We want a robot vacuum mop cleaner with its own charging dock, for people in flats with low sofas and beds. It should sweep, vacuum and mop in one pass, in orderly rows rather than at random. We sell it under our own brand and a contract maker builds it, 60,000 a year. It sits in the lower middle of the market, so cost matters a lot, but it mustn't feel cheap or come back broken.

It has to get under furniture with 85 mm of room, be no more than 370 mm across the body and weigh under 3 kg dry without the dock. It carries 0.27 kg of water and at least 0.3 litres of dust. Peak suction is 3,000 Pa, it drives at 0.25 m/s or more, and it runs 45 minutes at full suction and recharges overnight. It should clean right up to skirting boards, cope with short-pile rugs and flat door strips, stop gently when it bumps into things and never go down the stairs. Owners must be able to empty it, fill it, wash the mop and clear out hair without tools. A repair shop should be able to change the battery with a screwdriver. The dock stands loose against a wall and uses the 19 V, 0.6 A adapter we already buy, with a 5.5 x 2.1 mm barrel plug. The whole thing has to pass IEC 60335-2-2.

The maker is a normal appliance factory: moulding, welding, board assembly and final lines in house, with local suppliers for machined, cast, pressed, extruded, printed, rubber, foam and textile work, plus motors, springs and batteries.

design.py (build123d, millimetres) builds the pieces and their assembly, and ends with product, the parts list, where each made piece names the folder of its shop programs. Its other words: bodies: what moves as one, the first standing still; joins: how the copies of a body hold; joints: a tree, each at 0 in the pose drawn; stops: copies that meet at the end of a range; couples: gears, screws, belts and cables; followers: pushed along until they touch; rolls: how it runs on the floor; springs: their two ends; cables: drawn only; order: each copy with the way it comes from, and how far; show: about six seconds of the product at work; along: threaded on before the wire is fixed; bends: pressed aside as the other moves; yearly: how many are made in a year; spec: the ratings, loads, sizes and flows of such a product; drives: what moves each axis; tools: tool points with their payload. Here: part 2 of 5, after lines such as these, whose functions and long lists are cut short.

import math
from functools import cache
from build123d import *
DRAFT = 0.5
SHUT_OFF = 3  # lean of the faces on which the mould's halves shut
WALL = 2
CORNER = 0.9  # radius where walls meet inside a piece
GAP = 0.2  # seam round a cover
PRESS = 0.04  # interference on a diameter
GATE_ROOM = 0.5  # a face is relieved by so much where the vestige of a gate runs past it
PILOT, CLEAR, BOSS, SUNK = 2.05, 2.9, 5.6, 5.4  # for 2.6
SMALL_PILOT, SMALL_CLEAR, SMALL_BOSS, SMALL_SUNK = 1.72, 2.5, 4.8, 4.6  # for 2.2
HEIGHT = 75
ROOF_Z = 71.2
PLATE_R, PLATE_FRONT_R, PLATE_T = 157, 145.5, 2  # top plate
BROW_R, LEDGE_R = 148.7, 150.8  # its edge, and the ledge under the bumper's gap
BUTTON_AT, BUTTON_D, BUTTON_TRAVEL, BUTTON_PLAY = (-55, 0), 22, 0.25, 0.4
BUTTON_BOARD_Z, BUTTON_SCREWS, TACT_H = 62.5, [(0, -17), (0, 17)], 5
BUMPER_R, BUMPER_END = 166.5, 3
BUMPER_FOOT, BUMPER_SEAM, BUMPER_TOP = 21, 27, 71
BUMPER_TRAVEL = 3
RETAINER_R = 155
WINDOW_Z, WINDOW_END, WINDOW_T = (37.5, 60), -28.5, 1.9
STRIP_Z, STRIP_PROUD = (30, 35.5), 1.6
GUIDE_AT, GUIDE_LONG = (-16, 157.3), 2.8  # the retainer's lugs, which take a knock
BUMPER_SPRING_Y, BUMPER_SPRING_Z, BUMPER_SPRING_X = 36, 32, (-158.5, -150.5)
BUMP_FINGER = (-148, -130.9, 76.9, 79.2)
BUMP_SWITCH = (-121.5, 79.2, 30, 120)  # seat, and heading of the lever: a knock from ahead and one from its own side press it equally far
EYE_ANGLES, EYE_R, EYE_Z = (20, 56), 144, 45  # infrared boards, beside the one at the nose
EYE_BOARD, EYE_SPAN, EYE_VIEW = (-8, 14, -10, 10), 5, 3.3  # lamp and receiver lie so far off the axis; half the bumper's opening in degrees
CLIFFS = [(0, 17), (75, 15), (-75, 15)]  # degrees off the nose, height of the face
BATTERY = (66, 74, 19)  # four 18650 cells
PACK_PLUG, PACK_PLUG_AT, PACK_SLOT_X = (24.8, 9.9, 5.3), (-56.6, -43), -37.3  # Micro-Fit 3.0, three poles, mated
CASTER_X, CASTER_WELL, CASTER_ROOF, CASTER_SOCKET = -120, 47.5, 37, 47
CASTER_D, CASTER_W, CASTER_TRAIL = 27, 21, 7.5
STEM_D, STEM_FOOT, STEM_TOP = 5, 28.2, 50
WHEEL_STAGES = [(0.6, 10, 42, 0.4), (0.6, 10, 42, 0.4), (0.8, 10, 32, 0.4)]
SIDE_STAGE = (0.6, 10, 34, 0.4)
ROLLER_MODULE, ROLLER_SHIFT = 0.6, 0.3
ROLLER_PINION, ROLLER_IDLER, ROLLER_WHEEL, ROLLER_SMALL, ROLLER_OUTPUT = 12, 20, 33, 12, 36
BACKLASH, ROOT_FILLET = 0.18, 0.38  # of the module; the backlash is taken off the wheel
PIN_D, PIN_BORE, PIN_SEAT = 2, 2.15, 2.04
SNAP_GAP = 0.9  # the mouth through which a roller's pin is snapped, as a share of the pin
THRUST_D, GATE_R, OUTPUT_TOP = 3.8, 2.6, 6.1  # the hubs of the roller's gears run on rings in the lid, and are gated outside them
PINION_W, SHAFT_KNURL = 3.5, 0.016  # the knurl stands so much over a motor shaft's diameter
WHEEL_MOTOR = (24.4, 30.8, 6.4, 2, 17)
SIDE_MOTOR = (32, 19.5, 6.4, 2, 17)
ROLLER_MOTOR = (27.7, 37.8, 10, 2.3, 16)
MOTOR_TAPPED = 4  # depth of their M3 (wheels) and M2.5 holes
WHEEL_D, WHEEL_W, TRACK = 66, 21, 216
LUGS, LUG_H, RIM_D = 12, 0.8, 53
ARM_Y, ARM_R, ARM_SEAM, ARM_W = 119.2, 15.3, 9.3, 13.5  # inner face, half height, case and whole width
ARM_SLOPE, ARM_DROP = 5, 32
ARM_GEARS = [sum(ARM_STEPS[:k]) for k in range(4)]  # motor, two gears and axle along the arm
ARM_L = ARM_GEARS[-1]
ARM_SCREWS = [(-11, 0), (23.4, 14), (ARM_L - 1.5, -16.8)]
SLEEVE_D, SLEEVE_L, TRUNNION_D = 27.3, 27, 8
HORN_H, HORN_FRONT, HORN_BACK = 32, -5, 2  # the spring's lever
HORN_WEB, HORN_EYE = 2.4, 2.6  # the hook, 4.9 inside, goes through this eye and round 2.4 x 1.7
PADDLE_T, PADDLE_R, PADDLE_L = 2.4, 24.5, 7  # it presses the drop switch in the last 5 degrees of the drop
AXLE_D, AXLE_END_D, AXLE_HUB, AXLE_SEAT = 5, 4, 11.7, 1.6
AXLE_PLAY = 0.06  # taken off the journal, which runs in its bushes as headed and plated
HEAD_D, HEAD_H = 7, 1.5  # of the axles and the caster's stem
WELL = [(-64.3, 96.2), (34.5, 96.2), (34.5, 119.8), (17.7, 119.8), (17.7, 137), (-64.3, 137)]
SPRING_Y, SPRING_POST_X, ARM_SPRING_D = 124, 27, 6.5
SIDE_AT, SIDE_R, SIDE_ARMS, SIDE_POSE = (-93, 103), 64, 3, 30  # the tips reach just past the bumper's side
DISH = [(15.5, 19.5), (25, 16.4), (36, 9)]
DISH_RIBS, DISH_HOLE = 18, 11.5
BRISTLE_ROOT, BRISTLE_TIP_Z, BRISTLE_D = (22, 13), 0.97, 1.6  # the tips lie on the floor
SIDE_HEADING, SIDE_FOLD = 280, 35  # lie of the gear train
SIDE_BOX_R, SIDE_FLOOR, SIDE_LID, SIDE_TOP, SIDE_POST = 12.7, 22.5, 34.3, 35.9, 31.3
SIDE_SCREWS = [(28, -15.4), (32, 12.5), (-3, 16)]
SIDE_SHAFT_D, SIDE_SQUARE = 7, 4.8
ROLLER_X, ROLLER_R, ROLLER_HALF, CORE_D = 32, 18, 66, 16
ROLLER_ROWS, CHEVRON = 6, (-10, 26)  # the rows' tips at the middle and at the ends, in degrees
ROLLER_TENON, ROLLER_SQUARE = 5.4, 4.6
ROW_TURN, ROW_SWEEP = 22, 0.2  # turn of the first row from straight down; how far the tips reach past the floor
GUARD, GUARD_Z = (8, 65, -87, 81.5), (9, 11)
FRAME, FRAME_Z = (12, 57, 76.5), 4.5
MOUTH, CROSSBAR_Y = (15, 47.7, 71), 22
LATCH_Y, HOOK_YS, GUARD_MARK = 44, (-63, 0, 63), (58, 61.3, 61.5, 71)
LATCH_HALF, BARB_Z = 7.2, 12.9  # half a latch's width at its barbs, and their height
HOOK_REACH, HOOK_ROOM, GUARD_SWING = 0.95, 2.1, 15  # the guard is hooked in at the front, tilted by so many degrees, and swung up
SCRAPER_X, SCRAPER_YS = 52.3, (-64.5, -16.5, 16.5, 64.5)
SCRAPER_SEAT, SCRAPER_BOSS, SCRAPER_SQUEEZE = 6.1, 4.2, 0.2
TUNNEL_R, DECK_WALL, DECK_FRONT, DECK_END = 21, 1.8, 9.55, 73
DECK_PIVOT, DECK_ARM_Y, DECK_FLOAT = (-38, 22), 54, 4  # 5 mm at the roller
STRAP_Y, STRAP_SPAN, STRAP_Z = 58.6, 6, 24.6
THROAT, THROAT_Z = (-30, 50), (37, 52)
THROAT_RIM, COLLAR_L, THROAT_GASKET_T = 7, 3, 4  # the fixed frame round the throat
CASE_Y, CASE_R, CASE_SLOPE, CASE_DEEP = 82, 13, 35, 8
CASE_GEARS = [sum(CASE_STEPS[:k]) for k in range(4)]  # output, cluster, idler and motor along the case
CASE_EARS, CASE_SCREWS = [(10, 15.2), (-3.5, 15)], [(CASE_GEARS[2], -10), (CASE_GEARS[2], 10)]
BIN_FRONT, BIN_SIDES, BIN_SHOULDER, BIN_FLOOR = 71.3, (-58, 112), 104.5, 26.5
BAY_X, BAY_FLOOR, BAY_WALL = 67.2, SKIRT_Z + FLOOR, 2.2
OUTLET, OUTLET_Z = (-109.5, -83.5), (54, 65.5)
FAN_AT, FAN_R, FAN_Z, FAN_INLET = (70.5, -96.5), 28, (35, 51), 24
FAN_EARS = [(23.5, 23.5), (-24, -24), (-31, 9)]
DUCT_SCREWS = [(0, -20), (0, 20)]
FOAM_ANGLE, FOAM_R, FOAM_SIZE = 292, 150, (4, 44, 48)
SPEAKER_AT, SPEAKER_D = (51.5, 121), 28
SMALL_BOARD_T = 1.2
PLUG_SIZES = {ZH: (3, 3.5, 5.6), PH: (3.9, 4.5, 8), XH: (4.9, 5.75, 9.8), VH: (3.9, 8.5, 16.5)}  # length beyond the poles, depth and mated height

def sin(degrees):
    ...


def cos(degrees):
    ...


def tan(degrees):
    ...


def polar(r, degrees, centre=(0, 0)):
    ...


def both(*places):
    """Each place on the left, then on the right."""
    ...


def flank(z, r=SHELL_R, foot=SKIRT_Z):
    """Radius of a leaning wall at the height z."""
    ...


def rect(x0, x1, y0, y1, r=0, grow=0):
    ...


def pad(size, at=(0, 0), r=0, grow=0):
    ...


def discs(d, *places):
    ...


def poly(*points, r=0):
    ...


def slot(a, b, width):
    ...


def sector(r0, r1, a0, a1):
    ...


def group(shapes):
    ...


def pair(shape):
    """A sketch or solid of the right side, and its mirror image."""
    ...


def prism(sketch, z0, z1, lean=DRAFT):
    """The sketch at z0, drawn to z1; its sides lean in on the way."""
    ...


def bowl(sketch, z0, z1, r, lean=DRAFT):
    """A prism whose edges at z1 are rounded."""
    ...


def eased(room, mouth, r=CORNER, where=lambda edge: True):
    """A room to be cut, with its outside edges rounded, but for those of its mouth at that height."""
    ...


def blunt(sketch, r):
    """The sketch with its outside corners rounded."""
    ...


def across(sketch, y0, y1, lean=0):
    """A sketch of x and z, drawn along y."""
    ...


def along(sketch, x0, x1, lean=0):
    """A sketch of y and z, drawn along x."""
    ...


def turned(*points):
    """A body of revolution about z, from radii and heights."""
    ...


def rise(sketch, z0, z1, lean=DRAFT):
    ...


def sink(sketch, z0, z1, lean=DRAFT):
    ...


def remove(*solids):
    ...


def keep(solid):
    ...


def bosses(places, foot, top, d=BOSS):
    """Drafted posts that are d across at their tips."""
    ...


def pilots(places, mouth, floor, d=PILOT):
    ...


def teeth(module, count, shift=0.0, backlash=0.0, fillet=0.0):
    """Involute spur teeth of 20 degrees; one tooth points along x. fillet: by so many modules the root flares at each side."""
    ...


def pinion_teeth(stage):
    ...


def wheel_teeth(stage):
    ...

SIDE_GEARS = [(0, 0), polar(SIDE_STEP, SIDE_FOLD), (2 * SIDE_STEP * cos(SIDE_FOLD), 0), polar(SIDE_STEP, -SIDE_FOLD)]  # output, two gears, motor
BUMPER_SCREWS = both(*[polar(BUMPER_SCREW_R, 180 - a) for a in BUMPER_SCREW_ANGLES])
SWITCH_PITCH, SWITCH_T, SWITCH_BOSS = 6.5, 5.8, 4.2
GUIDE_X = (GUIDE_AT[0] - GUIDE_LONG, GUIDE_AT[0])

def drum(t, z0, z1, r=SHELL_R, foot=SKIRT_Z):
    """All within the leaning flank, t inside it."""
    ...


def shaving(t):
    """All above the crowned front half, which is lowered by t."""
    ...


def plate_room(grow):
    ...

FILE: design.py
def make_top_plate():
    with BuildPart() as plate:
        add(plate_room(0))
        remove(shaving(0))
        sink(discs(BUTTON_D + 0.4, BUTTON_AT), HEIGHT - PLATE_T, HEIGHT, 0)
    return plate.part


def make_button():  # clear, so that the board's lamps light it
    r, foot, flange = BUTTON_D / 2, BUTTON_BOARD_Z + SMALL_BOARD_T + TACT_H, ROOF_Z - BUTTON_PLAY
    with BuildPart() as button:
        add(turned((0, foot), (1.4, foot), (1.5, HEIGHT - 1.7), (r - 1.5, HEIGHT - 1.7), (r - 1.4, flange - 1.3), (r + 1.5, flange - 1.3), (r + 1.5, flange),
                   (r, flange), (r - 0.05, HEIGHT - 0.4), (r - 0.4, HEIGHT), (0, HEIGHT)))
    return button.part


# ---------------------------------------------------------------- bumper


def bumper_drum(t, z0, z1):
    return drum(t, z0, z1, BUMPER_R, BUMPER_SEAM)


def bumper_band(z, t0, t1, shrink=0):
    """A band round the bumper, from t0 to t1 inside its face, with bevelled edges that draw toward the nose."""
    r = lambda height, t: flank(height, BUMPER_R, BUMPER_SEAM) - t
    edge = lambda t: shrink + 0.12 * t
    return turned(*[(r(h, t), h) for h, t in ((z[0] + edge(t1), t1), (z[0] + edge(t0), t0), (z[1] - edge(t0), t0), (z[1] - edge(t1), t1))])


def window_end(shrink):
    with BuildSketch() as s:
        add(rect(-200, WINDOW_END - shrink, WINDOW_Z[0] - 0.5, WINDOW_Z[1] + 0.5))
        rear = s.vertices().group_by(Axis.X)[-1].sort_by(Axis.Y)
        fillet(rear[1], 12)
        fillet(s.vertices().group_by(Axis.X)[-1].sort_by(Axis.Y)[0], 5)
    return across(s.sketch, -180, 180)


def eye_apertures():
    """An opening behind the window before each infrared board, wide enough for its lamp's and its receiver's view.

    They draw toward the nose; the rear edge of each side opening stands square to the wall, and so ends blunt.
    """
    inner, outer = (flank(EYE_Z + 4, BUMPER_R, BUMPER_SEAM) - t for t in (3.2, WINDOW_T))
    low, high = EYE_Z - 2.5, EYE_Z + 11
    toward_nose = lambda a, y0, y1: along(rect(y0, y1, low, high, 2), -outer * cos(a) - 12, -outer * cos(a) + 15, DRAFT)
    nose, *sides = [toward_nose(0, -outer * sin(EYE_VIEW), outer * sin(EYE_VIEW))] + [
        toward_nose(a, inner * sin(a - EYE_VIEW), outer * sin(a + EYE_VIEW) + 3) & Rot(0, 0, 180 - a) * along(rect(-outer * sin(EYE_VIEW), 20, low - 0.3, high + 0.3, 2), 150, 170)
        for a in EYE_ANGLES]
    return nose + pair(group(sides))


def bumper_lining():
    """Radii and heights of the bumper's inner face, from its lip down: the wall is thicker behind the window."""
    step = WINDOW_Z[0] - 1.5
    return [(flank(z, BUMPER_R, BUMPER_SEAM) - t, z) for z, t in ((BUMPER_TOP - WALL, 3.2), (step, 3.2), (step - 3, WALL), (BUMPER_SEAM, WALL))]


def make_bumper():
    under, lip = BUMPER_TOP - WALL, BROW_R + BUMPER_TRAVEL + 0.3
    with BuildPart() as bumper:
        add(turned((BUMPER_R, BUMPER_SEAM), (flank(BUMPER_TOP, BUMPER_R, BUMPER_SEAM), BUMPER_TOP), (lip, BUMPER_TOP), (lip, under), *bumper_lining()))
        fillet(bumper.edges().group_by(Axis.Z)[-1].sort_by(SortBy.LENGTH)[-1], 1)
        fillet(bumper.edges().filter_by_position(Axis.Z, under - 0.01, under + 0.01).sort_by(SortBy.LENGTH)[-1], WALL / 2)  # root of the lip
        with BuildPart() as inside:
            rise(group(slot((x, y), (1.03 * x, 1.03 * y), SMALL_BOSS + 0.3) for x, y in BUMPER_SCREWS), under + 1, BUMPER_SEAM)
            seat = rect(-165, BUMPER_SPRING_X[0] + 2, BUMPER_SPRING_Y - 4.9, BUMPER_SPRING_Y + 4.9) - pad((6, 6.2), (BUMPER_SPRING_X[0] + 3.32, BUMPER_SPRING_Y))
            rise(pair(seat), under + 1, BUMPER_SEAM + 1)
            rise(pair(rect(*BUMP_FINGER)), under + 1, BUMP_SWITCH[2])
            keep(bumper_drum(1, 20, 75))
        keep(prism(rect(-200, BUMPER_END, -200, 200), BUMPER_SEAM, BUMPER_TOP, 1))
        remove(bumper_band(WINDOW_Z, -1, WINDOW_T) & window_end(0))
        remove(bumper_band(STRIP_Z, -1, 0.5) & prism(rect(-200, WINDOW_END, -200, 200), 20, 40, 0))
        remove(eye_apertures() - bumper_drum(4, 20, 75))
        pilots(BUMPER_SCREWS, BUMPER_SEAM, BUMPER_SEAM + 9, SMALL_PILOT)
    return bumper.part


def make_bumper_window():
    with BuildPart() as window:
        add(bumper_band(WINDOW_Z, 0, WINDOW_T, 0.1))
        keep(window_end(0.15))
    return window.part


def make_rub_strip():
    with BuildPart() as strip:
        add(bumper_band((STRIP_Z[0] + 0.1, STRIP_Z[1] - 0.1), -STRIP_PROUD, 0.5, 0.1))
        keep(prism(rect(-200, WINDOW_END - 0.1, -200, 200), 20, 40, 0))
    return strip.part


def make_bumper_retainer():
    floor = BUMPER_FOOT + WALL
    with BuildPart() as retainer:
        add(turned((RETAINER_R, BUMPER_FOOT), (BUMPER_R - 0.7, BUMPER_FOOT), (BUMPER_R - 0.1, BUMPER_FOOT + 0.6), (BUMPER_R, BUMPER_SEAM),
                   (BUMPER_R - WALL, BUMPER_SEAM), (BUMPER_R - WALL - 0.1, floor), (RETAINER_R, floor)))
        keep(prism(rect(-200, BUMPER_END, -200, 200), BUMPER_SEAM, BUMPER_FOOT, 1))
        with BuildSketch() as reliefs:  # round the cliff sensors and the side brushes
            add([sector(145, 161.6, 180 - a - 7.6, 180 - a + 7.6) for a, _ in CLIFFS])
            fillet([v for v in reliefs.vertices() if math.hypot(v.X, v.Y) > 160], 6)
            add(pair(sector(145, 157.6, 110, 143)))
        sink(reliefs.sketch, BUMPER_FOOT, floor, 0)
        bosses(BUMPER_SCREWS, BUMPER_FOOT, BUMPER_SEAM, SMALL_SUNK + 2.2)
        sink(discs(SMALL_SUNK, *BUMPER_SCREWS), BUMPER_FOOT, BUMPER_SEAM - 2)
        sink(discs(SMALL_CLEAR, *BUMPER_SCREWS), BUMPER_SEAM - 2, BUMPER_SEAM, 0)
        rise(pair(slot(*[(x, GUIDE_AT[1]) for x in GUIDE_X], 2.6)), floor, floor + 2.9, 0)
    return retainer.part


# ---------------------------------------------------------------- standard parts and bought units


def rod(d, z0, z1, at=(0, 0), mode=Mode.ADD):
    with Locations((*at, (z0 + z1) / 2)):
        Cylinder(d / 2, abs(z1 - z0), mode=mode)


def pan_screw(d, length, head_d, head_h, point, tip):
    """The head bears on z = 0, and the shank points down."""
    with BuildPart() as screw:
        add(turned((0, -length), (tip / 2, -length), (d / 2, point - length), (d / 2, 0), (head_d / 2, 0), (head_d / 2, 0.55 * head_h), (head_d / 3, head_h), (0, head_h)))
        sink(pad((0.5 * head_d, 0.12 * head_d)) + pad((0.12 * head_d, 0.5 * head_d)), head_h, 0.45 * head_h, 0)
    return screw.part


def make_tapping_screw(d, length):
    return pan_screw(d, length, 1.9 * d, 0.83 * d, 0.8 * d, 0.2 * d)


def make_motor_screw(d):  # ISO 7045, 5 long, with a thread-locking patch
    return pan_screw(d, 5, *{2.5: (5, 2.1), 3: (5.6, 2.4)}[d], 0.12 * d, 0.76 * d)


def make_pin(d, length):  # ISO 2338
    with BuildPart() as pin:
        rod(d, 0, length)
        chamfer(pin.edges().filter_by(GeomType.CIRCLE), d / 10)
    return pin.part


def make_bush(bore, outside, length):
    with BuildPart() as bush:
        rod(outside, 0, length)
        rod(bore + 0.03, 0, length, mode=Mode.SUBTRACT)
        chamfer(bush.edges().filter_by(GeomType.CIRCLE), 0.2)
    return bush.part


def make_e_clip():  # DIN 6799, size 4
    with BuildPart() as clip:
        rise(discs(9) - discs(4) - poly((0, 0), (5, -4), (5, 4)), 0, 0.7, 0)
    return clip.part


def make_coil(outer, wire, length):  # the room that a spring takes, with its hooks or closed ends
    with BuildPart() as coil:
        rod(outer, 0, length)
        rod(outer - 2 * wire, 0, length, mode=Mode.SUBTRACT)
    return coil.part


def make_motor(size, thread=2.5):
    """A can motor: its face lies on z = 0, its screws along y, its terminals behind; plus on the one at +y turns it about +z."""
    d, length, boss, shaft, pitch = size
    with BuildPart() as motor:
        rod(d, 3 - length, 0)
        fillet(motor.edges().group_by(Axis.Z)[-1], 0.9)
        rod(d - 1, -length, 3 - length)
        rod(boss, 0, 1.4)
        rod(6, -length - 1.4, -length)
        rise(pair(pad((2.4, 0.5), (0, 0.33 * d))), -length, -length - 3.4, 0)
        rod(shaft + 0.06, -length - 2, 2, mode=Mode.SUBTRACT)
        for y in (-pitch / 2, pitch / 2):
            rod(thread, -MOTOR_TAPPED, 0, (0, y), Mode.SUBTRACT)
        rod(d / 2, 4 - length, -4.5, mode=Mode.SUBTRACT)  # room of the armature
    return motor.part


def make_rotor(size, reach, tail=0):
    d, length, _, shaft, _ = size
    with BuildPart() as rotor:
        rod(shaft, -length - 1.2 - tail, reach)
        chamfer(rotor.edges().filter_by(GeomType.CIRCLE), 0.2)
        rod(shaft + SHAFT_KNURL, reach - PINION_W + 0.3, reach - 0.3)
        rod(d / 2 - 0.6, 4.15 - length, -4.65)  # armature
    return rotor.part


SWITCH_HINGE, SWITCH_LIFT, SWITCH_STROKE, LUG_PITCH = (-5.4, 5.3), 12.5, 10.5, 5.08
SWITCH_LEVER, LONG_LEVER = 10.8, 30  # the long one keeps the bin's switch closed over all the tank's play


def make_switch_case():  # subminiature microswitch 13 x 6
    with BuildPart() as case:
        rise(rect(-6.4, 6.4, -1.5, 5), 0, SWITCH_T, 0)
        chamfer(case.edges().filter_by(Axis.Z), 0.4)
        sink(discs(2.1, (-SWITCH_PITCH / 2, 0), (SWITCH_PITCH / 2, 0)), 0, SWITCH_T, 0)
        sink(discs(1.3, SWITCH_HINGE), 1.2, SWITCH_T - 1.2, 0)
        sink(pad((2.5, 2.8), (-1.5, 3.6)), 2.05, SWITCH_T - 2.05, 0)
        rise(group(pad((0.5, 3.5), (x, -3.25)) for x in (-LUG_PITCH, 0, LUG_PITCH)), 2.3, SWITCH_T - 2.3, 0)
    return case.part


def make_switch_lever(length):
    with BuildPart() as lever:
        rise(Pos(*SWITCH_HINGE) * Rot(0, 0, SWITCH_LIFT) * (discs(1.2) + rect(0, length, -0.15, 0.15)), 1.3, SWITCH_T - 1.3, 0)
        add(across(discs(1.6, (-1.5, SWITCH_T / 2)), 4, 6.1))
    return lever.part


def make_tact_switch():
    with BuildPart() as switch:
        rise(pad((6, 6)), 0, 3.5, 0)
        rod(3.6, 2.2, 3.5, mode=Mode.SUBTRACT)
        rise(group(pad((1.5, 0.7), (x, y)) for x in (-3.7, 3.7) for y in (-2.25, 2.25)), 0, 0.3, 0)
    return switch.part


def make_tact_plunger():
    with BuildPart() as plunger:
        rod(3.5, 2.2 + BUTTON_TRAVEL, TACT_H)
    return plunger.part


def make_power_switch():  # 12 mm panel hole
    with BuildPart() as switch:
        rod(14.6, -1.5, 0)
        rod(12, 0, 13)
        rod(9.1, -1.5, 6, mode=Mode.SUBTRACT)
        rise(pair(pad((2.8, 0.6), (0, 2.5))), 13, 17, 0)
    return switch.part


def make_power_nut():  # M12 x 0.75
    with BuildPart() as nut:
        with BuildSketch():
            RegularPolygon(7, 6, major_radius=False)
            Circle(6, mode=Mode.SUBTRACT)
        extrude(amount=2)
    return nut.part


def make_power_key():
    with BuildPart() as key:
        rod(12.6, -5.5, -3.5)
        rod(9, -3.5, 3.5)
    return key.part


def make_battery():
    length, width, high = BATTERY
    with BuildPart() as pack:
        rise(pad((length, width)), 0, high, 0)
        fillet(pack.edges().filter_by(Axis.X), high / 2 - 0.5)
        remove(along(group(poly((y - 4, z), (y + 4, z), (y, high / 2 + (z - high / 2) * 0.84)) for y in (-width / 4, 0, width / 4) for z in (0, high)), -length / 2 + 2, length / 2 - 2))
    return pack.part


def make_battery_pad():
    with BuildPart() as foam:
        rise(pad((40, 50), r=3), 0, 3, 0)
    return foam.part


def make_speaker():
    with BuildPart() as speaker:
        add(turned((0, 1.6), (5, 2), (SPEAKER_D / 2 - 2, 0.6), (SPEAKER_D / 2 - 2, 0), (SPEAKER_D / 2, 0), (SPEAKER_D / 2, 1.1), (11.4, 3.1), (6.75, 3.1), (6.75, 5), (0, 5)))
        rise(pad((2.6, 5), (-9, 0)), 3, 3.7, 0)
    return speaker.part


def make_plug(poles, pitch):
    """A keyed board socket with its plug in it; the poles lie along x."""
    ends, deep, high = PLUG_SIZES[pitch]
    long = (poles - 1) * pitch + ends
    with BuildPart() as plug:
        rise(pad((long, deep)), 0, 0.75 * high, 0)
        rise(pad((long - 0.6, deep - 1.2)) + pad((long - 3, 1.4), (0, deep / 2 - 0.7)), 0.75 * high, high, 0)
    return plug.part


def make_pack_plug():
    """The pack's plug in its socket, which lets it be changed from below; it hangs under z = 0."""
    long, wide, high = PACK_PLUG
    with BuildPart() as plug:
        rise(rect(-4, long / 2, -wide / 2, wide / 2), 0, -high, 0)
        rise(rect(-long / 2, -4, 0.3 - wide / 2, wide / 2 - 0.3), -0.6, 0.6 - high, 0)
        rise(rect(-9, -1, -1.6, 1.6), 0.8 - high, -high - 1.6, 0)  # its latch
    return plug.part


# ---------------------------------------------------------------- gears
# Teeth, pins and journals of all five gearboxes get a plastic-safe synthetic grease (PAO with PTFE, NLGI 2) before their lids go on.


def make_pinion(count, shift, bore):
    with BuildPart() as pinion:
        extrude(teeth(0.6, count, shift), PINION_W)
        rod(bore, 0, PINION_W, mode=Mode.SUBTRACT)
    return pinion.part

def cluster(wheel, wheel_w, small, small_w, root):
    """A wheel on z = 0, cored to a web, and the pinion on top of it."""
    with BuildPart() as gear:
        extrude(wheel, wheel_w)
        sink(discs(2 * root - 3) - discs(7), 0, wheel_w - 1.4, 0)
        extrude(small, wheel_w + small_w)
        rod(PIN_BORE, 0, wheel_w + small_w, mode=Mode.SUBTRACT)
    return gear.part


def root_of(stage):
    return stage[0] * (stage[2] / 2 - 1.25 - stage[3])


def make_first_gear():
    return cluster(wheel_teeth(WHEEL_STAGES[0]), 2.4, pinion_teeth(WHEEL_STAGES[1]), 3, root_of(WHEEL_STAGES[0]))


def make_second_gear():
    return cluster(wheel_teeth(WHEEL_STAGES[1]), 2.5, pinion_teeth(WHEEL_STAGES[2]), 4.1, root_of(WHEEL_STAGES[1]))


def make_axle_gear():
    with BuildPart() as gear:
        extrude(wheel_teeth(WHEEL_STAGES[2]), 3.6)
        sink(discs(2 * root_of(WHEEL_STAGES[2]) - 4) - discs(8), 3.6, 2, 0)
        rise(discs(7), 0, -5.85)
        sink(discs(AXLE_END_D - PRESS), -5.85, 3.6, 0)
        sink(discs(AXLE_END_D + 0.4), 3.6, 1)  # relief above the press seat
    return gear.part


def make_side_gear():
    return cluster(wheel_teeth(SIDE_STAGE), 2.4, pinion_teeth(SIDE_STAGE), 3.2, root_of(SIDE_STAGE))


def make_side_output():  # stands on the floor's level; its square takes the brush
    foot = SIDE_FLOOR + 1.7
    with BuildPart() as gear:
        rise(wheel_teeth(SIDE_STAGE), foot, foot + 3, 0)
        sink(discs(2 * root_of(SIDE_STAGE) - 3) - discs(8), foot + 3, foot + 1.6, 0)
        rise(discs(SIDE_SHAFT_D), foot, DISH[0][1] - 0.6)
        rise(pad((SIDE_SQUARE, SIDE_SQUARE), r=0.6), DISH[0][1] - 0.6, 15.5)
        rise(pad((SIDE_SQUARE, SIDE_SQUARE), r=0.6, grow=-0.05), 15.5, 14.8, 20)  # lead-in
        rod(PIN_BORE, foot - 1.3, foot + 3, mode=Mode.SUBTRACT)
        sink(discs(1.9), 14.8, foot - 3)
    return gear.part


def make_roller_idler():
    with BuildPart() as gear:
        extrude(teeth(ROLLER_MODULE, ROLLER_IDLER, -ROLLER_SHIFT, BACKLASH), 3)
        rod(PIN_BORE, 0, 3, mode=Mode.SUBTRACT)
    return gear.part


def make_roller_cluster():
    wheel = teeth(ROLLER_MODULE, ROLLER_WHEEL, ROLLER_SHIFT)
    return cluster(wheel, 2.8, teeth(ROLLER_MODULE, ROLLER_SMALL, ROLLER_SHIFT), 3.2, ROLLER_MODULE * (ROLLER_WHEEL / 2 - 1))


def make_roller_output():  # its socket takes the roller's square
    with BuildPart() as gear:
        extrude(teeth(ROLLER_MODULE, ROLLER_OUTPUT, -ROLLER_SHIFT, BACKLASH), 2.8)
        rise(discs(9), 0, -9.7)
        rise(discs(6.6), 2.8, OUTPUT_TOP)
        sink(pad((ROLLER_SQUARE + 0.2, ROLLER_SQUARE + 0.2)), -9.7, -5.3)
        sink(discs(3.4), -5.3, 1)
        rod(PIN_BORE, 2.4, OUTPUT_TOP, mode=Mode.SUBTRACT)
    return gear.part


# ---------------------------------------------------------------- drive wheels: the arm lies along x, z points outward


def arm_plan(grow=0):
    return slot((0, 0), (ARM_L, 0), 2 * (ARM_R + grow))


def arm_ears(d):
    return group(slot((x, y), (x, 0.85 * y), d) for x, y in ARM_SCREWS[1:])


def upright(sketch):
    """A sketch that is drawn level, as it lies on the sloping arm."""
    return Rot(0, 0, -ARM_SLOPE) * sketch


def horn_tip():
    return upright(rect(HORN_FRONT - 1, HORN_BACK + 1, HORN_H - 3.6, HORN_H + 5))


def paddle(wide, reach):
    """It stands upright when the wheel hangs free."""
    return upright(Rot(0, 0, ARM_DROP) * rect(-wide / 2, wide / 2, SLEEVE_D / 2 - 1, reach))


@cache
def make_arm_case_left():
    motor_d, _, boss, _, pitch = WHEEL_MOTOR
    gears, axle, floor = [(x, 0) for x in ARM_GEARS[1:3]], (ARM_L, 0), 1.6
    horn = upright(poly((HORN_FRONT, 13), (HORN_BACK, 13), (HORN_BACK, HORN_H + 3.5), (HORN_FRONT, HORN_H + 3.5), r=1.5))
    with BuildPart() as case:
        rise(arm_plan() + arm_ears(SMALL_BOSS), ARM_SEAM, 0)
        remove(eased(prism(arm_plan(-1.5) - discs(SMALL_BOSS, *ARM_SCREWS) - rect(-14, -11, -1, 1), ARM_SEAM, floor), ARM_SEAM, 0.8, lambda edge: edge.length > 15))
        rise(horn - arm_plan(-1), SPRING_Y - ARM_Y + 3.5, 0.2)
        for face, way in ((ARM_SEAM, 1), (0, -1)):  # its tip is a thin web in the spring's line
            sink(horn_tip(), face, SPRING_Y - ARM_Y + way * HORN_WEB / 2)
        sink(upright(discs(HORN_EYE, (HORN_BACK - 3, HORN_H))), ARM_SEAM, 0)
        sink(upright(rect(HORN_FRONT + 1.6, HORN_BACK - 1.6, ARM_R + 1.5, HORN_H - 5.2, 1)), ARM_SEAM, 2)
        # the sleeve holds the motor and is the inner journal
        rise(discs(SLEEVE_D + 0.8), 0, -SLEEVE_L, 0.8)
        rise(paddle(2, SLEEVE_D / 2 + 1.6), 0, WELL[0][1] + 0.6 - ARM_Y)  # its rib
        rise(paddle(PADDLE_T, PADDLE_R), 0, -PADDLE_L)
        remove(bowl(discs(motor_d + 0.9), -SLEEVE_L, 0, 0.8, 0.8))
        sink(discs(boss + 0.1) + discs(3.3, (0, -pitch / 2), (0, pitch / 2)), 0, floor, 0)
        # seats of the axle's bushes and of the pins
        bosses([axle], 0, -AXLE_HUB, 12)
        sink(discs(9 - PRESS, axle), -AXLE_HUB, 5 - AXLE_HUB, 0.3)
        sink(discs(9 - PRESS, axle), floor, floor - 5, 0.3)
        sink(discs(7, axle), floor, -AXLE_HUB)
        rise(discs(4.4, gears[0]), floor, 1.85, 0)
        rise(discs(4.4, gears[1]), floor, 4.55, 0)
        sink(discs(PIN_SEAT, *gears), 4.55, 0.75, 0)
        pilots(ARM_SCREWS, ARM_SEAM, 2, SMALL_PILOT)
    return case.part


@cache
def make_arm_lid_left():
    gears, under = [(x, 0) for x in ARM_GEARS[1:3]], ARM_W - 1.8
    with BuildPart() as lid:
        rise(arm_plan() + arm_ears(SMALL_SUNK + 2), ARM_SEAM, ARM_W)
        sink(arm_plan(-1.5) - discs(SMALL_SUNK + 2, *ARM_SCREWS) - rect(-16, ARM_SCREWS[0][0], -3.3, 3.3) - pair(rect(-4, 2, ARM_R - 2.75, ARM_R)), ARM_SEAM, under, 0)
        rise(pair(rect(-3, 2, ARM_R - 2.75, ARM_R)) & arm_plan(-1.55), ARM_SEAM, ARM_SEAM - 1.2, 0)  # tongues locate it
        rise(discs(4.6, gears[0]), under, 7.55)
        rise(discs(4.6, gears[1]), under, 11.45, 0)
        sink(discs(PIN_SEAT, *gears), 7.5, 12.75, 0)
        rise(discs(TRUNNION_D), ARM_W, ARM_W + 3.6)
        sink(discs(TRUNNION_D - 3), under, ARM_W + 2)
        sink(discs(SMALL_SUNK, *ARM_SCREWS), ARM_W, ARM_W - 2.2, 0)
        sink(discs(SMALL_CLEAR, *ARM_SCREWS), ARM_SEAM, ARM_W, 0)
    return lid.part


def make_arm_case_right():
    return mirror(make_arm_case_left(), Plane.XZ)


def make_arm_lid_right():
    return mirror(make_arm_lid_left(), Plane.XZ)


WHEEL_IN = TRACK / 2 - WHEEL_W / 2 - ARM_Y  # the wheel's inner face, along the arm's z


@cache
def make_wheel_hub():  # its closed face lies on z = 0
    top, rib_top = -AXLE_HUB - 0.15 - WHEEL_IN, 12
    spread = 2 * (WHEEL_W - rib_top) * tan(1)
    between, ribs = discs(RIM_D - 4.2 - spread) - discs(16.3 + spread), [Rot(0, 0, 60 * k) * pad((RIM_D, 1.3)) for k in range(3)]
    with BuildPart() as hub:
        rise(discs(RIM_D), 0, WHEEL_W, 1)
        # the rim's room down to six ribs, the pockets between them, and the labyrinth's groove round the boss
        sink(discs(RIM_D - 4.2) - discs(16.3), WHEEL_W, rib_top, 1)
        sink(discs(17), WHEEL_W, WHEEL_W - 3, 0)
        remove(bowl(blunt(between - ribs, 1.4), rib_top, WALL, CORNER, 1))
        sink(discs(13.6), WHEEL_W - 3, top, 1)
        remove(bowl(discs(13.6 - 2 * (WHEEL_W - 3 - top) * tan(1)) - discs(9.6), top, WALL, 0.7, 1))
        sink(discs(HEAD_D + 0.4), 0, AXLE_SEAT, 0)
        sink(discs(AXLE_D - PRESS), AXLE_SEAT, top, 0)
    return hub.part


def make_tyre():
    r, pitch = WHEEL_D / 2, 360 / LUGS
    with BuildPart() as tyre:
        rod(WHEEL_D - 2 * LUG_H, 0, WHEEL_W)
        for row in (0, 1):
            lugs = group(sector(r - 2, r, pitch * (k + row / 2 - 0.27), pitch * (k + row / 2 + 0.27)) for k in range(LUGS))
            rise(lugs, row * WHEEL_W / 2, (row + 1) * WHEEL_W / 2, 0)
        sink(discs(RIM_D), 0, WHEEL_W, 1)
    return tyre.part


AXLE_STEP, AXLE_TIP = 2 - WHEEL_IN, 11 - WHEEL_IN
JOURNAL_R, JOURNAL_START = (AXLE_D - AXLE_PLAY) / 2, -AXLE_HUB - WHEEL_IN - 0.5


def pin_head(z):
    """The profile of a cold-formed head that bears upward at the height z."""
    return [(0, z - HEAD_H), (HEAD_D / 2 - 0.3, z - HEAD_H), (HEAD_D / 2, z - HEAD_H + 0.3), (HEAD_D / 2, z)]


AXLE_PROFILE = [*pin_head(AXLE_SEAT), (AXLE_D / 2, AXLE_SEAT), (AXLE_D / 2, JOURNAL_START - 0.1), (JOURNAL_R, JOURNAL_START), (JOURNAL_R, AXLE_STEP - 0.9),
                (AXLE_END_D / 2, AXLE_STEP), (AXLE_END_D / 2, AXLE_TIP - 0.4), (AXLE_END_D / 2 - 0.3, AXLE_TIP), (0, AXLE_TIP)]


def make_axle():  # knurled where the wheel and the gear are pressed on
    with BuildPart() as axle:
        add(turned(*AXLE_PROFILE))
    return axle.part


ENCODER_D, ENCODER_HOLE, ENCODER_Z = 24, 6.6, -WHEEL_MOTOR[1] - 1.2
ENCODER_LUG, ENCODER_LUGS = 2.7, both((0, 0.33 * WHEEL_MOTOR[0]))  # the motor's terminals


def make_encoder_board():
    with BuildPart() as board:
        rise(discs(ENCODER_D) - discs(ENCODER_HOLE) - discs(ENCODER_LUG, *ENCODER_LUGS), 0, SMALL_BOARD_T, 0)
    return board.part


def make_lead_sleeve():  # takes the bending off the encoder board's solder joints
    with BuildPart() as sleeve:
        rise(discs(4.1) - discs(3.3), 0, 5, 0)
    return sleeve.part


def make_encoder_magnet():  # a slip fit, since ferrite bears no press
    with BuildPart() as magnet:
        rod(13, 0, 2.5)
        rod(WHEEL_MOTOR[3] + 0.04, 0, 2.5, mode=Mode.SUBTRACT)
    return magnet.part


# ---------------------------------------------------------------- caster: the swivel's axis is z, the floor z = 0


def caster_dome(t, top):
    r = CASTER_WELL / 2 - 1.4 - t
    with BuildPart() as dome:
        for z, short in ((8.5 + t, 5.6), (13 + t / 2, 1.9), (19, 0)):
            with BuildSketch(Plane.XY.offset(z)), Locations((0.85 * short, 0)):
                Circle(r - short)
        loft()
        rise(discs(2 * r), 19, top, -1)
    return dome.part


def make_caster_fork():
    x, z, half, top, lip = CASTER_TRAIL, CASTER_D / 2, CASTER_W / 2 + 0.6, STEM_FOOT + WALL, SNAP_GAP * 3 / 2
    with BuildPart() as fork:
        add(caster_dome(0, top))
        with BuildPart(mode=Mode.PRIVATE) as housing:
            rise(rect(x - z - 3, 26, -half - 2, half + 2, 4), 5, top)
            rise(rect(x - 3.4, x + 3.4, -22, 22), 5, z + 3.4)
        remove(caster_dome(1.8, top + 1) - housing.part)
        remove(bowl(rect(x - z - 1.2, 28, -half - 0.2, half + 0.2, 2.5), 5, STEM_FOOT, CORNER))
        remove(across(discs(3, (x, z)) + rect(x - lip, x + lip, 5, z) + poly((x - lip, z - 2), (x + lip, z - 2), (x + 1.9, 8), (x - 1.9, 8)), -14.7, 14.7))
        bosses([(0, 0)], top - 1, CASTER_ROOF - 0.1, STEM_D + 4)
        sink(discs(STEM_D - PRESS), STEM_FOOT, CASTER_ROOF, 0)
    return fork.part


def make_caster_roller():  # turns about z
    r, half = CASTER_D / 2, CASTER_W / 2
    with BuildPart() as roller:
        with BuildSketch(Plane.XZ):
            with BuildLine():
                ThreePointArc((r - 2, -half), (r, 0), (r - 2, half))
                Polyline((r - 2, half), (r - 3.2, half), (r - 3.3, 1), (3.3, 1), (3.2, half + 0.3), (1.66, half + 0.3), (1.56, 0),
                         (1.66, -half - 0.3), (3.2, -half - 0.3), (3.3, -1), (r - 3.3, -1), (r - 3.2, -half), (r - 2, -half))
            make_face()
            fillet([v for v in vertices() if abs(abs(v.Y) - 1) < 0.01], 1)  # roots of the web
        revolve(axis=Axis.Z)
    return roller.part


CLIP_Z, CLIP_D, CLIP_GROOVE = CASTER_SOCKET + 0.15, 4, 0.75  # for DIN 6799, size 4
STEM_PROFILE = [*pin_head(STEM_FOOT), (STEM_D / 2, STEM_FOOT), (STEM_D / 2, STEM_TOP - 0.4), (STEM_D / 2 - 0.4, STEM_TOP), (0, STEM_TOP)]


def make_caster_stem():
    with BuildPart() as stem:
        add(turned(*STEM_PROFILE))
        sink(discs(HEAD_D) - discs(CLIP_D), CLIP_Z, CLIP_Z + CLIP_GROOVE, 0)
    return stem.part


# ---------------------------------------------------------------- side brushes: the brush's axis is z, the floor z = 0


def side_plan(grow=0):
    return discs(2 * (SIDE_BOX_R + grow), *SIDE_GEARS)


def side_ears():
    near = lambda p: min(SIDE_GEARS, key=lambda g: math.dist(g, p))
    return group(slot(p, tuple((Vector(p) + Vector(near(p))) / 2)[:2], BOSS + 0.6) for p in SIDE_SCREWS)


@cache
def make_side_box_right():
    floor, wall, r = SIDE_FLOOR + 1.5, 1.35, 0.7
    with BuildPart() as box:
        add([bowl(discs(2 * SIDE_BOX_R, at), SIDE_LID, SIDE_FLOOR, r + wall, 1) for at in SIDE_GEARS])
        rise(side_ears(), SIDE_POST, SIDE_LID, 0)
        remove(*[bowl(discs(2 * (SIDE_BOX_R - wall), at), SIDE_LID, floor, r, 1) for at in SIDE_GEARS])
        rise(discs(DISH_HOLE - 0.3), SIDE_FLOOR, DISH[0][1] + 0.1, 0)
        rise(discs(4.4, SIDE_GEARS[1]), floor, floor + 0.2, 0)
        rise(discs(4.5, SIDE_GEARS[2]), floor, 27.05, 1)
        sink(discs(PIN_SEAT, *SIDE_GEARS[1:3]), 27.05, SIDE_FLOOR + 0.7, 0)
        sink(discs(SIDE_SHAFT_D + 0.2), floor, DISH[0][1])
        sink(discs(CLEAR, *SIDE_SCREWS), SIDE_POST, SIDE_LID, 0)
    return box.part


@cache
def make_side_lid_right():
    _, _, boss, _, pitch = SIDE_MOTOR
    motor = SIDE_GEARS[3]
    with BuildPart() as lid:
        rise(side_plan() + side_ears(), SIDE_LID, SIDE_TOP, 0)
        rise(side_plan(-1.45) - side_plan(-2.6) - discs(8, *[polar(pitch / 2, SIDE_FOLD + a, motor) for a in (90, 270)]), SIDE_LID, SIDE_LID - 1, 0)
        for at, z in zip(SIDE_GEARS, (27.35, 30.1, 32.95)):
            rise(discs(4.5, at), SIDE_LID, z)
        sink(discs(PIN_SEAT, *SIDE_GEARS[:3]), 27, SIDE_TOP - 0.7, 0)
        sink(discs(boss + 0.1, motor) + discs(2.8, *[polar(pitch / 2, SIDE_FOLD + a, motor) for a in (90, 270)]) + discs(CLEAR, *SIDE_SCREWS), SIDE_LID, SIDE_TOP, 0)
    return lid.part


def make_side_box_left():
    return mirror(make_side_box_right(), Plane.XZ)


def make_side_lid_left():
    return mirror(make_side_lid_right(), Plane.XZ)


BRISTLE_WAY = Vector(SIDE_R - BRISTLE_ROOT[0], 0, BRISTLE_TIP_Z - BRISTLE_ROOT[1])
BRISTLE_FRAMES = [Rot(0, 0, 360 * k / SIDE_ARMS) * Location(Plane((BRISTLE_ROOT[0], 0, BRISTLE_ROOT[1]), x_dir=(0, 1, 0), z_dir=BRISTLE_WAY)) for k in range(SIDE_ARMS)]


@cache
def make_side_bristles():  # a bundle of nylon bristles as one solid
    with BuildPart() as bundle:
        add(turned((0, 0), (BRISTLE_D / 2, 0), (BRISTLE_D / 2, 14), (BRISTLE_D / 2 + 0.2, BRISTLE_WAY.length), (0, BRISTLE_WAY.length)))
    return bundle.part


def make_side_hub():
    top = DISH[0][1] - 0.6
    with BuildSketch() as arm:
        with BuildLine():
            ThreePointArc((6, top - 0.4), (20, 15.9), (32, 11.6))
            Line((32, 11.6), (32, 8.4))
            ThreePointArc((32, 8.4), (20, 12), (6, 14.2))
            Line((6, 14.2), (6, top - 0.4))
        make_face()
    with BuildPart() as hub:
        add(turned((0, 12.8), (5, 12.9), (9, 13.7), (10.6, 15), (11, top), (0, top)))
        one = across(arm.sketch, -4, 4) & prism(poly((0, -3.6), (33, -1.9), (33, 1.9), (0, 3.6)), 5, 20, 0)
        add([Rot(0, 0, 360 * k / SIDE_ARMS) * one for k in range(SIDE_ARMS)])
        sink(pad((SIDE_SQUARE, SIDE_SQUARE), r=0.6, grow=-0.12), top, 14.6)  # stretched over the square
        remove(*[f * make_side_bristles() for f in BRISTLE_FRAMES])
    return hub.part


# ---------------------------------------------------------------- brush deck and roller

ROLLER_AT = (ROLLER_X, ROLLER_R)
CHIMNEY_BACK = 46
COLLAR_END = CHIMNEY_BACK + COLLAR_L
BLOCK, BLOCK_Y = (12, 14, 8.6), -73.6  # the free end's bearing block: along x, high, along y; its inner face


def case_place(a, b):
    """Where a point of the roller's gear case lies in x and z."""
    return ROLLER_X - a * cos(CASE_SLOPE) + b * sin(CASE_SLOPE), ROLLER_R + a * sin(CASE_SLOPE) + b * cos(CASE_SLOPE)


def tunnel_section(t, foot):
    r = TUNNEL_R - t
    with BuildSketch() as tunnel:
        with BuildLine():
            arc = CenterArc(ROLLER_AT, r, 0, 180)
            spread = (ROLLER_R - foot) * tan(1)
            Polyline(arc @ 1, (ROLLER_X - r - spread, foot), (ROLLER_X + r + spread, foot), arc @ 0)
        make_face()
    return tunnel.sketch


def deck_body(t, foot):
    """Tunnel and chimney, t inside their outer faces."""
    top = THROAT_Z[1] + DECK_WALL - t
    chimney = poly((24 + t, foot), (24.6 + t, 36 - t / 2), (35 + t / 2, top), (CHIMNEY_BACK - t - 0.5, top), (CHIMNEY_BACK - t, foot))
    with BuildPart() as body:
        add(across(tunnel_section(t, foot), -80, 80) & prism(rect(0, 70, -DECK_END, DECK_END, grow=-t), foot, 60))
        add(across(chimney, -80, 80) & prism(rect(0, 70, *THROAT, grow=DECK_WALL + 0.5 - t), foot, 60))
    return body.part


def throat(grow):
    return rect(*THROAT, *THROAT_Z, 2, grow)


def deck_flange():
    """With its roots on the tunnel; the guard's hooks leave room for a small one at the front."""
    foot = GUARD_Z[1]
    with BuildSketch() as s:
        add(poly((DECK_FRONT, foot), (GUARD[1] + 0.3, foot), (GUARD[1] + 0.3, foot + 1.8), (50, foot + 2), (DECK_FRONT, foot + 2)))
        add(tunnel_section(0, foot) & rect(0, 70, foot, foot + 3.5))
        for side, r in ((-1, 0.4), (1, CORNER)):
            fillet(s.vertices().sort_by_distance((ROLLER_X + side * TUNNEL_R, foot + 2, 0))[0], r)
    return s.sketch


def deck_arms(root):
    return pair(rect(DECK_PIVOT[0] - 18, root, DECK_ARM_Y - 1.6, DECK_ARM_Y + 1.3))


def under_arms(foot):
    """It widens downward, so that the mould shuts on a slope under the arms."""
    return prism(deck_arms(12), DECK_PIVOT[1] - 4, foot, -SHUT_OFF)


def make_deck():
    foot, (px, pz) = GUARD_Z[1], DECK_PIVOT
    ears = [case_place(a, b) for a, b in CASE_EARS]
    with BuildPart() as deck:
        add(deck_body(0, foot))
        add(across(deck_flange(), -DECK_END, DECK_END))
        rise(pad((BLOCK[0], BLOCK[2]), (ROLLER_X, BLOCK_Y - BLOCK[2] / 2), 1, DECK_WALL + 0.3), foot, foot + BLOCK[1] + DECK_WALL)
        add(along(throat(1.3), CHIMNEY_BACK - 1, COLLAR_END, DRAFT))
        rise(deck_arms(14), pz - 4, pz + 4)
        add(under_arms(foot) & prism(rect(DECK_FRONT, 20, -80, 80), foot, pz, 0))  # their gussets
        for side in (-1, 1):
            add(across(discs(5.05, DECK_PIVOT), side * DECK_ARM_Y, side * (STRAP_Y + 3), DRAFT))
        add(across(discs(SMALL_BOSS + 0.4, *ears), DECK_END - 1.5, CASE_Y, DRAFT))
        remove(eased(deck_body(DECK_WALL, foot - 1), foot - 1, where=lambda edge: abs(edge.center().Y) > DECK_END - 3 or edge.center().X < ROLLER_X + 5))
        remove(along(throat(0), COLLAR_END, CHIMNEY_BACK - 3, DRAFT))
        remove(across(discs(SMALL_PILOT, *ears), CASE_Y, DECK_END + 0.5, DRAFT))
        sink(pad((BLOCK[0], BLOCK[2]), (ROLLER_X, BLOCK_Y - BLOCK[2] / 2), grow=0.2), foot, foot + BLOCK[1] + 0.1)
        for side, d in ((-1, 8), (1, 7.4)):  # the roller drops in from below
            way_in = discs(d, ROLLER_AT) + poly(*[(ROLLER_X + s * (d / 2 + t), z) for s, t, z in ((-1, 0, ROLLER_R), (1, 0, ROLLER_R), (1, 0.4, 9), (-1, 0.4, 9))])
            remove(across(way_in, side * (DECK_END - 3), side * (DECK_END + 0.6)))
        sink(pair(rect(58.3, GUARD[1] - 1.3, LATCH_Y - 11, LATCH_Y + 11) + rect(60, 70, LATCH_Y - 7.5, LATCH_Y + 7.5)), foot, foot + 2.5, 0)
    return deck.part


def make_pivot_strap():
    with BuildPart() as strap:
        rise(slot((-STRAP_SPAN, 0), (STRAP_SPAN, 0), 6.4) - discs(CLEAR, (-STRAP_SPAN, 0), (STRAP_SPAN, 0)), 0, WALL, 0)
    return strap.part


def case_plan(grow=0):
    return slot((0, 0), (CASE_GEARS[3], 0), 2 * (CASE_R + grow))


def make_gear_case():  # x runs from the roller to the motor, z outward
    _, _, boss, _, pitch = ROLLER_MOTOR
    floor, motor, pins = 1.5, (CASE_GEARS[3], 0), [(x, 0) for x in CASE_GEARS[1:3]]
    with BuildPart() as case:
        rise(case_plan() + discs(SMALL_BOSS + 1, *CASE_EARS), CASE_DEEP, 0, 1)
        # inside
        remove(eased(prism(case_plan(-1.3) - discs(SMALL_BOSS, *CASE_SCREWS) - pair(pad((2, 3), (CASE_GEARS[2], 11.5))), CASE_DEEP, floor, 1), CASE_DEEP, 0.7))
        bosses([(0, 0)], 0, -6, 12)
        sink(discs(9.2), floor, -6)
        rise(discs(4.4, pins[0]), floor, floor + 0.2, 0)
        rise(discs(4.5, pins[1]), floor, 4.55, 1)
        sink(discs(PIN_SEAT, *pins), 4.55, 0.5, 0)
        sink(discs(boss + 0.1, motor) + discs(2.8, (motor[0], -pitch / 2), (motor[0], pitch / 2)), 0, floor, 0)
        sink(discs(SMALL_CLEAR + 0.1, *CASE_EARS), CASE_DEEP, 0)
        pilots(CASE_SCREWS, CASE_DEEP, 1.2, SMALL_PILOT)
    return case.part


def make_gear_lid():
    top, pins = CASE_DEEP + 1.5, [(x, 0) for x in CASE_GEARS[:3]]
    with BuildPart() as lid:
        rise(case_plan() + discs(SMALL_BOSS + 1, *CASE_EARS) - discs(SMALL_CLEAR, *CASE_EARS, *CASE_SCREWS), CASE_DEEP, top, 0)
        rise(sector(CASE_R - 2.6, CASE_R - 1.4, 170, 250) + Pos(CASE_GEARS[3], 0) * sector(CASE_R - 2.6, CASE_R - 1.4, -50, 50), CASE_DEEP, CASE_DEEP - 1.2, 0)
        rise(discs(5, *pins), top, top + 1.5, 0)
        sink(discs(PIN_SEAT, *pins), CASE_DEEP, top + 1, 0)
        sink(discs(2 * GATE_R + 2.2, *pins[:2]) - discs(THRUST_D, *pins[:2]), CASE_DEEP, CASE_DEEP + GATE_ROOM, 0)
    return lid.part


THROAT_FRAME_X = (BAY_X, BAY_X + BAY_WALL - 0.1)
FOLDS, FOLD_OUT, BELLOWS_WALL = [(COLLAR_END + x, COLLAR_END + x + 4.6) for x in (1.6, 9)], 5.6, 0.9


def bellows_body(t, past=0):
    """Sleeve and folds, t inside their outer faces."""
    return along(throat(1.2 + BELLOWS_WALL - t), CHIMNEY_BACK - past, BAY_X + past) + [along(throat(FOLD_OUT - t), a + t, b - t) for a, b in FOLDS]


def make_bellows():  # its two folds, 30 long unfolded, take the 6 mm by which the deck's collar rises against the frame's
    with BuildPart() as bellows:
        add(bellows_body(0))
        remove(bellows_body(BELLOWS_WALL, 1))
    return bellows.part


def make_throat_frame():  # drops into the notch of the bay's wall, whose edges run between its tabs, and the top shell keeps it there
    (front, back), (left, right), foot = THROAT_FRAME_X, (THROAT[0] - THROAT_RIM, THROAT[1] + THROAT_RIM), THROAT_Z[0] - THROAT_RIM
    tabs = lambda *heights: group(pad((5.6, 7), (y, z)) for y in (left, right) for z in heights)
    with BuildPart() as frame:
        add(along(rect(left, right, foot, ROOF_Z - 0.1, 1), front, back))
        add(along(tabs(foot + 5, foot + 32), front - 1.2, front))
        add(along(tabs(foot + 18), back, back + 1.2))
        add(along(throat(1.3), front, front - COLLAR_L, DRAFT))
        remove(along(throat(0), front - COLLAR_L, back, -DRAFT))
    return frame.part


def make_throat_gasket():  # drawn flat and at its free thickness, of which frame and bin squeeze a third when the tank lies back on its latch
    with BuildPart() as gasket:
        rise(throat(4) - throat(0), 0, THROAT_GASKET_T, 0)
    return gasket.part


SCRAPER_SCREWS = [(SCRAPER_X, y) for y in SCRAPER_YS]


def guard_latch():
    """The section of a latch: a U that springs."""
    return poly((58.4, GUARD_Z[0]), (59.7, GUARD_Z[0]), (59.9, 22.8), (62.1, 22.8), (62.3, 7.5), (63.6, 7.5), (63.4, 24), (58.6, 24))


def latch_taper(y):
    """A latch narrows upward, so that the mould shuts on a slope at the open ends of its U."""
    half = LATCH_HALF + (BARB_Z - 7) * tan(SHUT_OFF)
    return prism(rect(50, 70, y - half, y + half), 7, 25, SHUT_OFF)


def make_guard():
    (under, top), (x0, x1, half) = GUARD_Z, FRAME
    with BuildPart() as guard:
        rise(rect(*GUARD, 1), under, top, 0)
        add(across(poly((x0, under), (x0 + 1.4, FRAME_Z), (MOUTH[1] - 0.6, FRAME_Z), (MOUTH[1] - 0.6, 7), (x1, 7), (x1, under)), -half, half)
            & prism(rect(0, 70, -half, half), under, 0, 2))
        add(pair(prism(rect(MOUTH[1] - 1, x1, MOUTH[2], half), under, FRAME_Z, 2)))
        sink(rect(MOUTH[0], MOUTH[1], -MOUTH[2], MOUTH[2]), 12, FRAME_Z - 0.1, 1)
        remove(across(discs(2 * (TUNNEL_R - DECK_WALL), ROLLER_AT) & rect(0, 70, 7.5, 12), -half, half) & prism(rect(0, 70, -MOUTH[2], MOUTH[2]), 12, 7, 1))
        bar = poly((MOUTH[0] - 0.5, FRAME_Z), (MOUTH[1], FRAME_Z), (MOUTH[1], 7), (MOUTH[1] + 1.5, 7), (MOUTH[1] + 1.5, 8.2), (MOUTH[1] - 1.5, 8.2), (MOUTH[1] - 2.5, 6.3), (MOUTH[0] - 0.5, 6.3))
        add(pair(across(bar, CROSSBAR_Y - 1.5, CROSSBAR_Y + 1.5)))
        sink(pair(rect(x0 + 3, x1 - 2, MOUTH[2] + 1.8, half - 1.8) - rect(ROLLER_X - 4, ROLLER_X + 4, 0, 90)), top, FRAME_Z + 1.8)  # cored
        sink(pair(rect(59.7, 70, LATCH_Y - 13, LATCH_Y + 13)), under, top, 0)
        barb = poly((62.3, BARB_Z), (64.45, BARB_Z), (64.45, 13.5), (63.4, 16), (62.35, 16))
        for y in (-LATCH_Y, LATCH_Y):
            add(across(guard_latch() - rect(61, 70, 0, BARB_Z), y - 8, y + 8) & latch_taper(y))
            add(across(guard_latch(), y - 8, y + 8) & prism(rect(61, 70, y - LATCH_HALF, y + LATCH_HALF), BARB_Z, 7))  # under the barbs it draws downward
            rise(rect(63, 66.2, y - 6.3, y + 6.3), 7.5, 8.8, 0)  # the finger's tab
            add([across(barb, y + s * 6.5, y + s * 10.5) for s in (-1, 1)])
        sink(pair(rect(*GUARD_MARK)), under, under + 0.3, 0)
        remove(across(poly((GUARD[0] - 0.4, top - 1), (GUARD[0] + 2.3, top + 0.2), (GUARD[0] - 0.4, top + 0.2)), GUARD[2] - 1, GUARD[3] + 1))  # room to swing
        tip = DECK_FRONT + HOOK_REACH
        hook = poly((GUARD[0], under), (9.4, under), (9.45, 13.05), (tip, 13.35), (tip, 14), (9.5, 15), (GUARD[0] + 0.1, 15))
        for y in HOOK_YS:  # rigid hooks at the front, which the latches' roots keep on the deck's flange; a slit under each lets the mould form it
            sink(rect(9.4, tip + 0.3, y - 4.2, y + 4.2), under, top, 0)
            add(across(hook, y - 5, y + 5) & prism(rect(0, 20, y - 4, y + 4), under, 17))
        rise(discs(SCRAPER_BOSS, *SCRAPER_SCREWS), 7, SCRAPER_SEAT, 0)  # the clamp bears on these
        sink(discs(SMALL_PILOT, *SCRAPER_SCREWS), SCRAPER_SEAT, top)
    return guard.part


def make_scraper():
    under = SCRAPER_SEAT - SCRAPER_SQUEEZE
    with BuildPart() as scraper:
        add(across(poly((MOUTH[1] + 0.1, 7), (FRAME[1] - 0.4, 7), (FRAME[1] - 0.4, under), (MOUTH[1] + 1.1, under), (MOUTH[1] + 0.9, 0.4), (MOUTH[1] + 0.2, 0.4)), -MOUTH[2] + 0.3, MOUTH[2] - 0.3))
        sink(discs(SCRAPER_BOSS + GAP, *SCRAPER_SCREWS), under, 7, 0)
    return scraper.part


def make_scraper_clamp():
    with BuildPart() as clamp:
        rise(rect(MOUTH[1] + 1.2, FRAME[1] - 0.4, -MOUTH[2] + 0.3, MOUTH[2] - 0.3), 3.7, SCRAPER_SEAT, 0)
        sink(discs(SMALL_SUNK, *SCRAPER_SCREWS), 3.7, SCRAPER_SEAT - 1, 0)
        sink(discs(SMALL_CLEAR, *SCRAPER_SCREWS), SCRAPER_SEAT - 1, SCRAPER_SEAT, 0)
    return clamp.part


ROW_FOOT = (CORE_D / 2 - 2.9, CORE_D / 2 - 1.5, 1.6, 0.7)  # a strip's foot: inner and outer radius, half width, half neck


def row_foot(grow):
    r0, r1, wide, neck = ROW_FOOT
    half = [(r0 - grow, wide + grow), (r1 + grow, wide + grow), (r1 + grow, neck + grow), (CORE_D / 2 + 0.4, neck + grow)]
    return poly(*half, *[(x, -y) for x, y in half[::-1]])


def core_section():
    return discs(CORE_D) - pad((ROLLER_TENON, ROLLER_TENON)) - [Rot(0, 0, ROW_TURN + 360 * k / ROLLER_ROWS) * row_foot(0.05) for k in range(ROLLER_ROWS)]


def make_roller_core():  # turns about z
    with BuildPart() as core:
        extrude(core_section(), ROLLER_HALF, both=True)
    return core.part


def row_tip(z):
    return polar(ROLLER_R + ROW_SWEEP, CHEVRON[0] + (CHEVRON[1] - CHEVRON[0]) * abs(z) / ROLLER_HALF)


def make_roller_blade():
    root, neck = CORE_D / 2 + 0.4, ROW_FOOT[3]
    with BuildPart() as blade:
        for z in (-ROLLER_HALF, 0, ROLLER_HALF):
            x, y = row_tip(z)
            with BuildSketch(Plane.XY.offset(z)):
                Polygon((root, -neck), (x, y - 0.45), (x, y + 0.45), (root, neck), align=None)
        loft(ruled=True)
        rise(row_foot(0), -ROLLER_HALF, ROLLER_HALF, 0)
        for z in (-CROSSBAR_Y, CROSSBAR_Y):
            sink(rect(10.6, 20, -10, 10), z - 2.4, z + 2.4, 0)
    return blade.part


def roller_cap():
    rise(discs(CORE_D + 4), 0, 2, 0)
    rise(pad((ROLLER_TENON + PRESS, ROLLER_TENON + PRESS)), 0, -8)


def make_drive_cap():  # z points away from the core
    with BuildPart() as cap:
        roller_cap()
        rise(discs(6.6), 2, 7.5)
        rise(pad((ROLLER_SQUARE, ROLLER_SQUARE)), 7.5, 10, 0)
        rise(pad((ROLLER_SQUARE, ROLLER_SQUARE)), 10, 12, 18)  # crowned, so that the roller tilts out
        sink(discs(2.6), -8, 6)
    return cap.part


def make_free_cap():
    with BuildPart() as cap:
        roller_cap()
        rise(discs(6.4), 2, 7.2)
        sink(discs(3 - PRESS), 7.2, -1, 0)
        sink(discs(2.6), -8, -2.2)
    return cap.part


def make_bearing_block():  # its bore lies along z, its foot toward -y
    wide, high, deep = BLOCK
    with BuildPart() as block:
        rise(rect(-wide / 2, wide / 2, GUARD_Z[1] - ROLLER_R, GUARD_Z[1] - ROLLER_R + high, 1), 0, deep)
        sink(discs(6), 0, 4, 0.3)
        sink(discs(4), 4, deep - 1.6)
        sink(rect(-wide / 2, wide / 2, GUARD_Z[1] - ROLLER_R, GUARD_Z[1] - ROLLER_R + high, 2, -1.3) - discs(8.2) - pad((1.2, 20)) - pad((20, 3.4)), deep, 1.6)
    return block.part


# ---------------------------------------------------------------- fan and duct

GROMMET_H, EYELET_D, DUCT_FLANGE = 5, 3.4, 2.4


def make_fan():  # its axis is z, the floor z = 0
    low, high = FAN_Z
    nozzle = Rot(0, 0, FOAM_ANGLE) * rect(0, 33, -26, -7.5)
    with BuildPart() as fan:
        rise(discs(2 * FAN_R) + nozzle, low, high, 0)
        rod(30, low - 8, low)
        rise(group(slot(p, (0.7 * p[0], 0.7 * p[1]), 8) for p in FAN_EARS) - discs(5, *FAN_EARS), low + 0.75, low + 2.25, 0)
        sink(discs(2 * FAN_R - 3) + Rot(0, 0, FOAM_ANGLE) * rect(0, 40, -24.5, -9), low + 1.5, high - 3.5, 0)
        rod(FAN_INLET, high - 4, high, mode=Mode.SUBTRACT)
        rod(3.06, low - 6, low + 2, mode=Mode.SUBTRACT)
        for at in DUCT_SCREWS:
            rod(2.5, high - 3, high, at, Mode.SUBTRACT)
    return fan.part


def make_impeller():
    low, high = FAN_Z
    with BuildPart() as impeller:
        rod(46, low + 1.7, low + 3)
        rod(3, low - 5.8, low + 6)
        with BuildSketch(Plane.XY.offset(low + 3)):
            with PolarLocations(16, 9):
                Rectangle(16, 1, rotation=-48)
            Circle(23, mode=Mode.INTERSECT)
        extrude(amount=high - low - 6.7)
    return impeller.part


def make_grommet():
    with BuildPart() as grommet:
        add(turned((EYELET_D / 2, 0), (3.6, 0), (3.6, 1.75), (2.5, 1.75), (2.5, 3.25), (3.6, 3.25), (3.6, GROMMET_H), (EYELET_D / 2, GROMMET_H)))
    return grommet.part


def make_eyelet():  # the screw clamps this, and its flange squeezes the grommet by a tenth
    with BuildPart() as eyelet:
        rod(EYELET_D, 0, GROMMET_H)
        rod(7, GROMMET_H - 0.5, GROMMET_H)
        rod(2.7, 0, GROMMET_H, mode=Mode.SUBTRACT)
    return eyelet.part


def outlet(grow):
    return rect(*OUTLET, *OUTLET_Z, 1.5, grow)


DUCT_END = BIN_SHOULDER - 2.25
